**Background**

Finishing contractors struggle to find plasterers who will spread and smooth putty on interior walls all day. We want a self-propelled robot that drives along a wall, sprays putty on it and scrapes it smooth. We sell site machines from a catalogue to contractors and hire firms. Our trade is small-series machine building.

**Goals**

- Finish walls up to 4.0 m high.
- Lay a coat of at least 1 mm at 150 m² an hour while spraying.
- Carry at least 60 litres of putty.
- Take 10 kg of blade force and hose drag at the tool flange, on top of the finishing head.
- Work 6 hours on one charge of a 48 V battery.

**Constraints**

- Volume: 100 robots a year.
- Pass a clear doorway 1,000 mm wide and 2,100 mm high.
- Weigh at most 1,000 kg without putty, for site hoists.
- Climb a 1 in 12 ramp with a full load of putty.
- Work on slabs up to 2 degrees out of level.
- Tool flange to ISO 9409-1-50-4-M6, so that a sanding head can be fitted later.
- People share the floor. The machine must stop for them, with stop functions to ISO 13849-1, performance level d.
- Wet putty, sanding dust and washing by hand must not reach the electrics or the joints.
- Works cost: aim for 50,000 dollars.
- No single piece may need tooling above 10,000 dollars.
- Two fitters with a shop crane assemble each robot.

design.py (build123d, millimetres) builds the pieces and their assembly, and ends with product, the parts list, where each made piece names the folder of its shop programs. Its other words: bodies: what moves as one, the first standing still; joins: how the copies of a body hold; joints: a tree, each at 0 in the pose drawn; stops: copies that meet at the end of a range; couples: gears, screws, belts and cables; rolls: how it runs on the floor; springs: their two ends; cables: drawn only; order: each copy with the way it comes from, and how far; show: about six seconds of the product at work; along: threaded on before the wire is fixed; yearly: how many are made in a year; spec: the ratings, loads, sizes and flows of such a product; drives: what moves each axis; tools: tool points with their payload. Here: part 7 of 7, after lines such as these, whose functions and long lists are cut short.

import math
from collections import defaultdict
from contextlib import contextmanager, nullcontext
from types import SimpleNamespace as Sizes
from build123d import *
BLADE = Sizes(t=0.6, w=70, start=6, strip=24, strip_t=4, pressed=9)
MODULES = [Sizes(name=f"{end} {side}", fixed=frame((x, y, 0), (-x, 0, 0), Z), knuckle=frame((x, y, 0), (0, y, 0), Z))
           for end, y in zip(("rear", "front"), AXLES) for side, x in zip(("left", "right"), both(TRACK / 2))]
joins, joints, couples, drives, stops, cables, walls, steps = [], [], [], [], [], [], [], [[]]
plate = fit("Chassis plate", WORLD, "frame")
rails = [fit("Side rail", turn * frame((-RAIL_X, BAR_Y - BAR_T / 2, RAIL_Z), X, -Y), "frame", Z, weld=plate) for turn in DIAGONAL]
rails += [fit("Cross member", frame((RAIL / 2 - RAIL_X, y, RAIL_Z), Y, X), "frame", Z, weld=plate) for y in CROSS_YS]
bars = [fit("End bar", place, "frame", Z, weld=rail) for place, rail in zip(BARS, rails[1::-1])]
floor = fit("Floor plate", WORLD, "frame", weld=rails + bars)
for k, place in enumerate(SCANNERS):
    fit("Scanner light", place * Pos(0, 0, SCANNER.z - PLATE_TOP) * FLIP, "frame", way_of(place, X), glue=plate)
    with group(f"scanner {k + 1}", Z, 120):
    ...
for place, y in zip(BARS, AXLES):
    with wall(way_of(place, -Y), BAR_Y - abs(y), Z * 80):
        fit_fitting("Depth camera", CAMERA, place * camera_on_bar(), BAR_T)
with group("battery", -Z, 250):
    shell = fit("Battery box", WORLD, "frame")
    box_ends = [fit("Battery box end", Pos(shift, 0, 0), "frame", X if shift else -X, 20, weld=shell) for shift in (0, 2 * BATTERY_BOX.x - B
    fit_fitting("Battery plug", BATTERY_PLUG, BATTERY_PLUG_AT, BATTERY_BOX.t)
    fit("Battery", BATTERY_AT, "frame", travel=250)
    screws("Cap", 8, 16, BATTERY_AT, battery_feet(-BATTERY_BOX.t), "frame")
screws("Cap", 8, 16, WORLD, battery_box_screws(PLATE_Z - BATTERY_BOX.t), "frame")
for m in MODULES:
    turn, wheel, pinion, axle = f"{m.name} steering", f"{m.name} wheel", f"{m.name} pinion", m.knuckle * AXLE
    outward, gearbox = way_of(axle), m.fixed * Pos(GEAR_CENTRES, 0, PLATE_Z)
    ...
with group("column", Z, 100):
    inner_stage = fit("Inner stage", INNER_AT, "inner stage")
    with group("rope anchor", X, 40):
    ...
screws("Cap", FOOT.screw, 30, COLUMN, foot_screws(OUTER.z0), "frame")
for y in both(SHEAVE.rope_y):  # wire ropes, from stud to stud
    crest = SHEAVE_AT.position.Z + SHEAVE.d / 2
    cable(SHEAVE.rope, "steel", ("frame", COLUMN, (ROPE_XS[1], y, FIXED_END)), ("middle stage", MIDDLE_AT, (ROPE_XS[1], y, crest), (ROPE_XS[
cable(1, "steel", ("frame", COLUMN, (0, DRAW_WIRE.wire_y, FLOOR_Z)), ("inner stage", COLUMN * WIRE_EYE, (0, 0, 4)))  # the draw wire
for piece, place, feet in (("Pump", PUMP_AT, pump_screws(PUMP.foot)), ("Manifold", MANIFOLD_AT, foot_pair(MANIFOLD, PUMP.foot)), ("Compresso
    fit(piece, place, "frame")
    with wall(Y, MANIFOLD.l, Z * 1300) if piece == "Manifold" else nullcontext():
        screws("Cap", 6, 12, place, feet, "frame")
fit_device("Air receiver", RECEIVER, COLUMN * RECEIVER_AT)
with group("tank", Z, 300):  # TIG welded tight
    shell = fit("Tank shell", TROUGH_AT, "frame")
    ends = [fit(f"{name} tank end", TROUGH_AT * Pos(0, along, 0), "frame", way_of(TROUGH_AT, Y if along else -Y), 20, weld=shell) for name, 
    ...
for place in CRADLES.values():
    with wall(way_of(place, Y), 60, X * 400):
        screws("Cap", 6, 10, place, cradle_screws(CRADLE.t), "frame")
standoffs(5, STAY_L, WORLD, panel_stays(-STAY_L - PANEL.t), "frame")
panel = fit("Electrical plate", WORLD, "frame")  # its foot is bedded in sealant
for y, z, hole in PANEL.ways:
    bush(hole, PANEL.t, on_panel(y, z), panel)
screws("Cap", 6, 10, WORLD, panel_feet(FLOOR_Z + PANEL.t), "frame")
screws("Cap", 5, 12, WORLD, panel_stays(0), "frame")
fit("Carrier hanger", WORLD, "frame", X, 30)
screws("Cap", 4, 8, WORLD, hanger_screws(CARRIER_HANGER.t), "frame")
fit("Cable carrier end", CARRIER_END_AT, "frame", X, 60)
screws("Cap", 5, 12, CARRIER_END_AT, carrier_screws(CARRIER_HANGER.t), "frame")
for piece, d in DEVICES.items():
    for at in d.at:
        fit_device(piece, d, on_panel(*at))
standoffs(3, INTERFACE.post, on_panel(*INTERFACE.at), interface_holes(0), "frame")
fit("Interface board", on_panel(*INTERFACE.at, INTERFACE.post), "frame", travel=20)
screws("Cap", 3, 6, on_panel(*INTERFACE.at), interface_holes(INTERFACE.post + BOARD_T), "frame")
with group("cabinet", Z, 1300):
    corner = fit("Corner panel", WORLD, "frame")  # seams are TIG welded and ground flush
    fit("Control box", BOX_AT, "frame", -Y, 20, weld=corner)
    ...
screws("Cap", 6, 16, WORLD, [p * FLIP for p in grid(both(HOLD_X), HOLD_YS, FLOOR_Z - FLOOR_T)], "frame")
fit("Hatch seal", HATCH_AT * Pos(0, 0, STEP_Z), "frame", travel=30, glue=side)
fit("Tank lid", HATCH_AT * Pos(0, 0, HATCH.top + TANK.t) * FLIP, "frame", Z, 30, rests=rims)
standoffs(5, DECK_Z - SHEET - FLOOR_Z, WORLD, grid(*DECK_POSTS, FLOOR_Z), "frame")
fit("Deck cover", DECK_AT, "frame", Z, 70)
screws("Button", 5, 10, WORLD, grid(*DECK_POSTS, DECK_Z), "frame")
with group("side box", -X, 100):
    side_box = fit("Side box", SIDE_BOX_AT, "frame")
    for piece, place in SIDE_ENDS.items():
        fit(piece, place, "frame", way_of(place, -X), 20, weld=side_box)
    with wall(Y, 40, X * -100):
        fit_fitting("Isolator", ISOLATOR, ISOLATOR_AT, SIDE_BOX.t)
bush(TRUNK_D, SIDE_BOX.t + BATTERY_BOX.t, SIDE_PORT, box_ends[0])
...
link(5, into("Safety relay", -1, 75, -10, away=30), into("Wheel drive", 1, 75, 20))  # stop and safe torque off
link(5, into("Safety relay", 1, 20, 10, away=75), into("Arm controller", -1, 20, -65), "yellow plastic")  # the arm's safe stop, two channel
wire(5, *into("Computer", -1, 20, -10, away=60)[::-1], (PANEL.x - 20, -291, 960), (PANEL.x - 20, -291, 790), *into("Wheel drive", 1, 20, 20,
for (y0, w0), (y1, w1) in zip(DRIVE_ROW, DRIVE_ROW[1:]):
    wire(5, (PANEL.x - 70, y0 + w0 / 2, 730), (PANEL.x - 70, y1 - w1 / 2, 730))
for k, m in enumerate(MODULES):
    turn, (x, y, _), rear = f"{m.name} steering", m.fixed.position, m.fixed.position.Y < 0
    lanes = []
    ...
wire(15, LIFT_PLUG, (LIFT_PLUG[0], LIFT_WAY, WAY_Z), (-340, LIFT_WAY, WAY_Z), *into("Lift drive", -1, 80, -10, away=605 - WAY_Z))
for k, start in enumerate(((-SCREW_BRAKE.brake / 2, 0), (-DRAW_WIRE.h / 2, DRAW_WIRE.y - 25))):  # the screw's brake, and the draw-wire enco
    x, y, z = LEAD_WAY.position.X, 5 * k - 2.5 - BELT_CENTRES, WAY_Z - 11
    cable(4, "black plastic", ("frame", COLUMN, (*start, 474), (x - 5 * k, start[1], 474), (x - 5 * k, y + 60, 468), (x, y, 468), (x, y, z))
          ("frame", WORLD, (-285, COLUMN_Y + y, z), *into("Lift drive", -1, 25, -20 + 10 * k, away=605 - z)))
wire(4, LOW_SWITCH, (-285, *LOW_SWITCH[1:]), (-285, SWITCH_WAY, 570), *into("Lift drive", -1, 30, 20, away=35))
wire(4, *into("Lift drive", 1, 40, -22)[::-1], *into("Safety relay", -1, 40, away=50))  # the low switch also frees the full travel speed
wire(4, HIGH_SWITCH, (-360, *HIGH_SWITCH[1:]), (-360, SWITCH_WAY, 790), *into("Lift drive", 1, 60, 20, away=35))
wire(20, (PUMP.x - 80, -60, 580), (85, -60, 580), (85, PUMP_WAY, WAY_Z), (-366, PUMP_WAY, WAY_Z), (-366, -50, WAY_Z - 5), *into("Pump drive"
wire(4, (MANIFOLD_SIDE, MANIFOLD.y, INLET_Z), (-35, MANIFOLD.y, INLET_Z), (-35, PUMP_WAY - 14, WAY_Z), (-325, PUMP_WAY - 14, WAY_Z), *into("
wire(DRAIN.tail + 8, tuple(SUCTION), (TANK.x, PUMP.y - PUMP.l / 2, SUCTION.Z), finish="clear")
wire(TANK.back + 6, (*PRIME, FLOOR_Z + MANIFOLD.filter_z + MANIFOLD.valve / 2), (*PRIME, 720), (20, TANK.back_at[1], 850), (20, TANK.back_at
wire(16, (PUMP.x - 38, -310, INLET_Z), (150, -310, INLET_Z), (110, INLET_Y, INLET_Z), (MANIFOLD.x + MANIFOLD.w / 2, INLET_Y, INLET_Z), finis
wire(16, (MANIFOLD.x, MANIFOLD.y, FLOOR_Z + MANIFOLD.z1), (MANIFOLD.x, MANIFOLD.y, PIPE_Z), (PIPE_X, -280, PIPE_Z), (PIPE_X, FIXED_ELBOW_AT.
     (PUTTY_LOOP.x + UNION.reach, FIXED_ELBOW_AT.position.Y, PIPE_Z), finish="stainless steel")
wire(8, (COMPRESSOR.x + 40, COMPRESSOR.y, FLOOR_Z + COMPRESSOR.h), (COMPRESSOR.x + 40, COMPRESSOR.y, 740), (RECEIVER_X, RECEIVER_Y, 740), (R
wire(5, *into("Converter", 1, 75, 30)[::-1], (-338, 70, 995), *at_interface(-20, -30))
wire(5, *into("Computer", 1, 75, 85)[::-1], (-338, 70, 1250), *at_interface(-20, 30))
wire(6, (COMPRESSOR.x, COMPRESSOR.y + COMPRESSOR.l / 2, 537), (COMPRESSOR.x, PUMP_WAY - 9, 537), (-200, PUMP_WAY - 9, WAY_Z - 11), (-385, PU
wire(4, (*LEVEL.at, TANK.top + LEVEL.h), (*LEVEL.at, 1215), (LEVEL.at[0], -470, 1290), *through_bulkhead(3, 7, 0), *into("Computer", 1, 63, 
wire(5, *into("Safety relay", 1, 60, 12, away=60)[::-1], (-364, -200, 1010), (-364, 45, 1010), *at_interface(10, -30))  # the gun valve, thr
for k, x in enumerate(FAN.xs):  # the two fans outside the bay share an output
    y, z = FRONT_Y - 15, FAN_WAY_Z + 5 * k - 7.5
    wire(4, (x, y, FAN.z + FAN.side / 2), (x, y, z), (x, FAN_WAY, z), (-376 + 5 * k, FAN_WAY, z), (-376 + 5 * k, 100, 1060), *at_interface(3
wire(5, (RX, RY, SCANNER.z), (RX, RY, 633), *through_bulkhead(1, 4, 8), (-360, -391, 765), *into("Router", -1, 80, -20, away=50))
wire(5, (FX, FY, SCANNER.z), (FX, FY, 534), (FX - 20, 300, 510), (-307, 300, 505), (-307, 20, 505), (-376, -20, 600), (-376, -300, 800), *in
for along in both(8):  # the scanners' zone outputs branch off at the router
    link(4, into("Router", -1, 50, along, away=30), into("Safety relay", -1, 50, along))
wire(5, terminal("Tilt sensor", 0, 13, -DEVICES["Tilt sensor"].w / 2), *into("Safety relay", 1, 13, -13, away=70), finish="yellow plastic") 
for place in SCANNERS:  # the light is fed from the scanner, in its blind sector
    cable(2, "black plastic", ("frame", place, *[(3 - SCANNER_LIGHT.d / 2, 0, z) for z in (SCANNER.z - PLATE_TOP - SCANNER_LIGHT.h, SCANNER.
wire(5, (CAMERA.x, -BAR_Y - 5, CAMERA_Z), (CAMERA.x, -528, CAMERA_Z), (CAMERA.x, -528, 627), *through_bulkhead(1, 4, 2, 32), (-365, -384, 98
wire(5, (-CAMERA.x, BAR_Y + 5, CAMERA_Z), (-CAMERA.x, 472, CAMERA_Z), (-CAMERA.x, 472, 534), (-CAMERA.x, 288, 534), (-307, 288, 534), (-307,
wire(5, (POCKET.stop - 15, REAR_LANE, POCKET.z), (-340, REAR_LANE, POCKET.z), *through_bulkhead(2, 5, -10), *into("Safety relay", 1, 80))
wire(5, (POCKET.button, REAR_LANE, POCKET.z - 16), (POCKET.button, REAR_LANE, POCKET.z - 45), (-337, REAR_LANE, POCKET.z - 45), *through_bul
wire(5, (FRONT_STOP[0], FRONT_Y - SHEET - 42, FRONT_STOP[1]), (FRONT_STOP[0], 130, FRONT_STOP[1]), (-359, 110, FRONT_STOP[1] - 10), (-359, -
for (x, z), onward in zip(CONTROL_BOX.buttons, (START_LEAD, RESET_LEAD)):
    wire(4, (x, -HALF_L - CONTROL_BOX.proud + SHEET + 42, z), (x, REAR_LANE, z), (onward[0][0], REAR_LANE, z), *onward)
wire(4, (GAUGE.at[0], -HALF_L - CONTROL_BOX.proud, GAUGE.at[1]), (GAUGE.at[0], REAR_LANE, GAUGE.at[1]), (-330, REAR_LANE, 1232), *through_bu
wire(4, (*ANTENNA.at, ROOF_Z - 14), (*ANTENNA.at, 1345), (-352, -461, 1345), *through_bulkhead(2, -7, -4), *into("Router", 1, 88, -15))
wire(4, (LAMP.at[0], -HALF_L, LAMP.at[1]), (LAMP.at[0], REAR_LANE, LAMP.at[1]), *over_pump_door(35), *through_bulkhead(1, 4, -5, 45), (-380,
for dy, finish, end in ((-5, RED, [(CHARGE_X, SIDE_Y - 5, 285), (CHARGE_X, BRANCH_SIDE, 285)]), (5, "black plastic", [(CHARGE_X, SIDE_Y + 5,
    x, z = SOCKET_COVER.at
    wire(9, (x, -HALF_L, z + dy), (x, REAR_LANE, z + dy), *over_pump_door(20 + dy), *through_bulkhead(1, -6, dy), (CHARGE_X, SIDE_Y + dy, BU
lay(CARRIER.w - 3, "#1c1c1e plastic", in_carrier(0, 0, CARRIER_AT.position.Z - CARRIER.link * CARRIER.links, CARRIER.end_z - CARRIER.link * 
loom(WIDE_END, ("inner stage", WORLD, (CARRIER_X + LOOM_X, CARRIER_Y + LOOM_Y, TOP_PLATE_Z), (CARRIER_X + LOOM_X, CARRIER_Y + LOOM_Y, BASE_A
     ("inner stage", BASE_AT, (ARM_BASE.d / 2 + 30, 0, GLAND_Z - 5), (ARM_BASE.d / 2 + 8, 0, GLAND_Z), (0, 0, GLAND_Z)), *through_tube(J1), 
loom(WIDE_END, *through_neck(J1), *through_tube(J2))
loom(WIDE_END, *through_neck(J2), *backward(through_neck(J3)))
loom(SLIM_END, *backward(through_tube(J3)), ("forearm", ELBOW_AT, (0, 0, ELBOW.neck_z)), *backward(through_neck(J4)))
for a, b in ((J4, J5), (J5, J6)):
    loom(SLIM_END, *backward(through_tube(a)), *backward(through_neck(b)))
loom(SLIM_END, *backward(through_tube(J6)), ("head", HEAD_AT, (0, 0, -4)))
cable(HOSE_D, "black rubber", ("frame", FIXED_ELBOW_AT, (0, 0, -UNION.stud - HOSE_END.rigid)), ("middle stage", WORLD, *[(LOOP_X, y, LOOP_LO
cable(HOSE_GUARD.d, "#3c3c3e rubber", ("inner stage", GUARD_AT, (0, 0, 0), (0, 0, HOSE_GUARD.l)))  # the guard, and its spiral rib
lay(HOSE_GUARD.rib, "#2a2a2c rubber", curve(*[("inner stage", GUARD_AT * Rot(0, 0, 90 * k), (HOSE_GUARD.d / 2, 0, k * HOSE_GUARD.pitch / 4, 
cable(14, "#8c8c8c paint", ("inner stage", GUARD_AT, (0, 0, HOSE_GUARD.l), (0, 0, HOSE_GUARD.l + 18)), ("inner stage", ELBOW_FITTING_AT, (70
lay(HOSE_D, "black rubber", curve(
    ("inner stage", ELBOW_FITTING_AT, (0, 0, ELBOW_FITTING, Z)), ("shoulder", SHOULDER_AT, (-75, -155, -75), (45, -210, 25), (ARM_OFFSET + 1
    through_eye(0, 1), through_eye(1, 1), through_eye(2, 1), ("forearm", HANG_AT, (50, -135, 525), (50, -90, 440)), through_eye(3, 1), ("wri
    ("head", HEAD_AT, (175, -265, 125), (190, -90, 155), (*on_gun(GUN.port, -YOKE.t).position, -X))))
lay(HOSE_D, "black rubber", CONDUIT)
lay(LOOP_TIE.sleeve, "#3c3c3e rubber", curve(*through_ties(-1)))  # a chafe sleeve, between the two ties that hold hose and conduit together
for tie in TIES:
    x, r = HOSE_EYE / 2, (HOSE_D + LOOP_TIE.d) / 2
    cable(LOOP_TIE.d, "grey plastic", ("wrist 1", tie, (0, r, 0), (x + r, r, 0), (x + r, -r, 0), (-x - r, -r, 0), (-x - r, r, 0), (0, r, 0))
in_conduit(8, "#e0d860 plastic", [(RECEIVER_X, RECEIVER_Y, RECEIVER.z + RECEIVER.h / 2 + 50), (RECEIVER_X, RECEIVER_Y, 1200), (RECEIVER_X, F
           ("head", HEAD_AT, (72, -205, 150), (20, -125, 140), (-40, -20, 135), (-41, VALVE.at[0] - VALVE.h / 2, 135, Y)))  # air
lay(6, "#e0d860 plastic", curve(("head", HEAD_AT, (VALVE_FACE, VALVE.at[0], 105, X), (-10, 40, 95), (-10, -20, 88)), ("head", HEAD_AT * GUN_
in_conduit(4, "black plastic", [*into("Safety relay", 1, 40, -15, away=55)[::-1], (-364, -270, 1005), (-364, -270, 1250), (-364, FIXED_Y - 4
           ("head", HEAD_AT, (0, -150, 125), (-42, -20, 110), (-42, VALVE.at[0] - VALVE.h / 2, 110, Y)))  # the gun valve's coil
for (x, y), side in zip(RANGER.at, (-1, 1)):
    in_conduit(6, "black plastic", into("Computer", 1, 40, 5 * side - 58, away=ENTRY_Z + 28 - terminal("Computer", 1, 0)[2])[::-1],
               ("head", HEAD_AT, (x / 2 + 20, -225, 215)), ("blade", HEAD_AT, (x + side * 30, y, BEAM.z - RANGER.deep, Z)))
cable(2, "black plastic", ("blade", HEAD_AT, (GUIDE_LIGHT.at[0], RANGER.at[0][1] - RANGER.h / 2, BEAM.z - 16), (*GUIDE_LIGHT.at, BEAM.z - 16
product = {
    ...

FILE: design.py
    # Supply rails
    #   48 V, 150 A: battery with protection board -> main fuse -> isolator -> bar of the branch fuses -> two contactors in series -> distribution block with precharge and one fuse a branch
    #       4 wheel drives, 40 A each: one wheel motor and one steering motor (15 A, 45 A peak; brake and encoder in the same cable) and the steering angle sensor
    #       lift drive, 50 A: lift motor with brake and encoder, the screw's own brake, two lift switches, draw-wire encoder;  pump drive, 80 A: pump motor, the manifold's pressure sensor
    #       arm controller, 25 A -> arm loom with CAN -> drive boards J1 to J3 -> 10 A fuse on J3's board -> J4 to J6 -> force sensor; each board has its motor's phases and Hall lines, its brake and both encoders
    #   48 V, 15 A, from its branch fuse between isolator and contactors: the converter, and the release relay, which opens the brakes of arm and wheels, never the lift's, while the release button is held
    #   24 V, 20 A: converter, turned on by the key switch
    #       computer: depth cameras, start button, battery gauge, level sensor, CAN to the drives and the interface board; distance sensors and guide light through the head conduit
    #       router: scanners with their lights, antenna;  safety controller;  arm controller's logic
    #       interface board: compressor, three fans, status lamp, and the gun valve through a contact of the safety controller
    #   Stop circuit, category 1: two stop buttons and the scanners' zone outputs, two channels each -> safety controller. Its instant contacts shut the gun, and have the drives brake
    #       and, by a two-channel lead to the arm controller's safe stop input, the arm;
    #       0.5 s later its delayed ones drop safe torque off and both contactors, and all brakes close, until the reset button is pressed.
    #       It frees the full travel speed only while the low lift switch is made; the lift drive stops if draw wire and motor differ by 5 mm.
    #       The tilt sensor is its sixth input: beyond 3 degrees the lift may only sink and the arm only fold, and the wheels run only with the lift down.
    #   The charging socket feeds the battery through the 80 A branch fuse and the isolator; the service plug lies behind the isolator too. Locked off, it leaves only the main fuse live.
    # Putty: tank -> drain valve -> suction hose -> pump -> filter manifold -> pipe -> bulkhead elbow -> hose -> gun; the prime and relief valve returns to the tank
    # Air: compressor -> receiver and regulator -> head conduit -> gun valve on the head -> the gun's piston; vented, the gun's spring shuts it
    "cables": cables,
    "order": steps[0],
    "show": [
        {"move": {"roll": 400}, "seconds": 1},  # along the wall to the next station
        {"move": {"J1": 50, "J2": -8, "J4": -8, "J5": -38, "lift": -70}, "seconds": 1.1},  # square up to the wall
        {"move": {"J3": -30, "J4": -38, "J6": 6, "blade": -BLADE.pressed}, "seconds": 0.6},  # lay the blade on
        {"move": {"lift": 170}, "seconds": 2},  # spray and scrape one band
        {"move": {"J1": 0, "J2": 0, "J3": 0, "J4": 0, "J5": 0, "J6": 0, "blade": 0, "lift": 0, **{f"{m.name} steering": turn for m, turn in zip(MODULES, (-90, 90, 90, -90))}}, "seconds": 1.5}],
    "spec": {"size": [None, None, 2650], "grams": 850000, "volts": 48, "run_hours": 6},
}
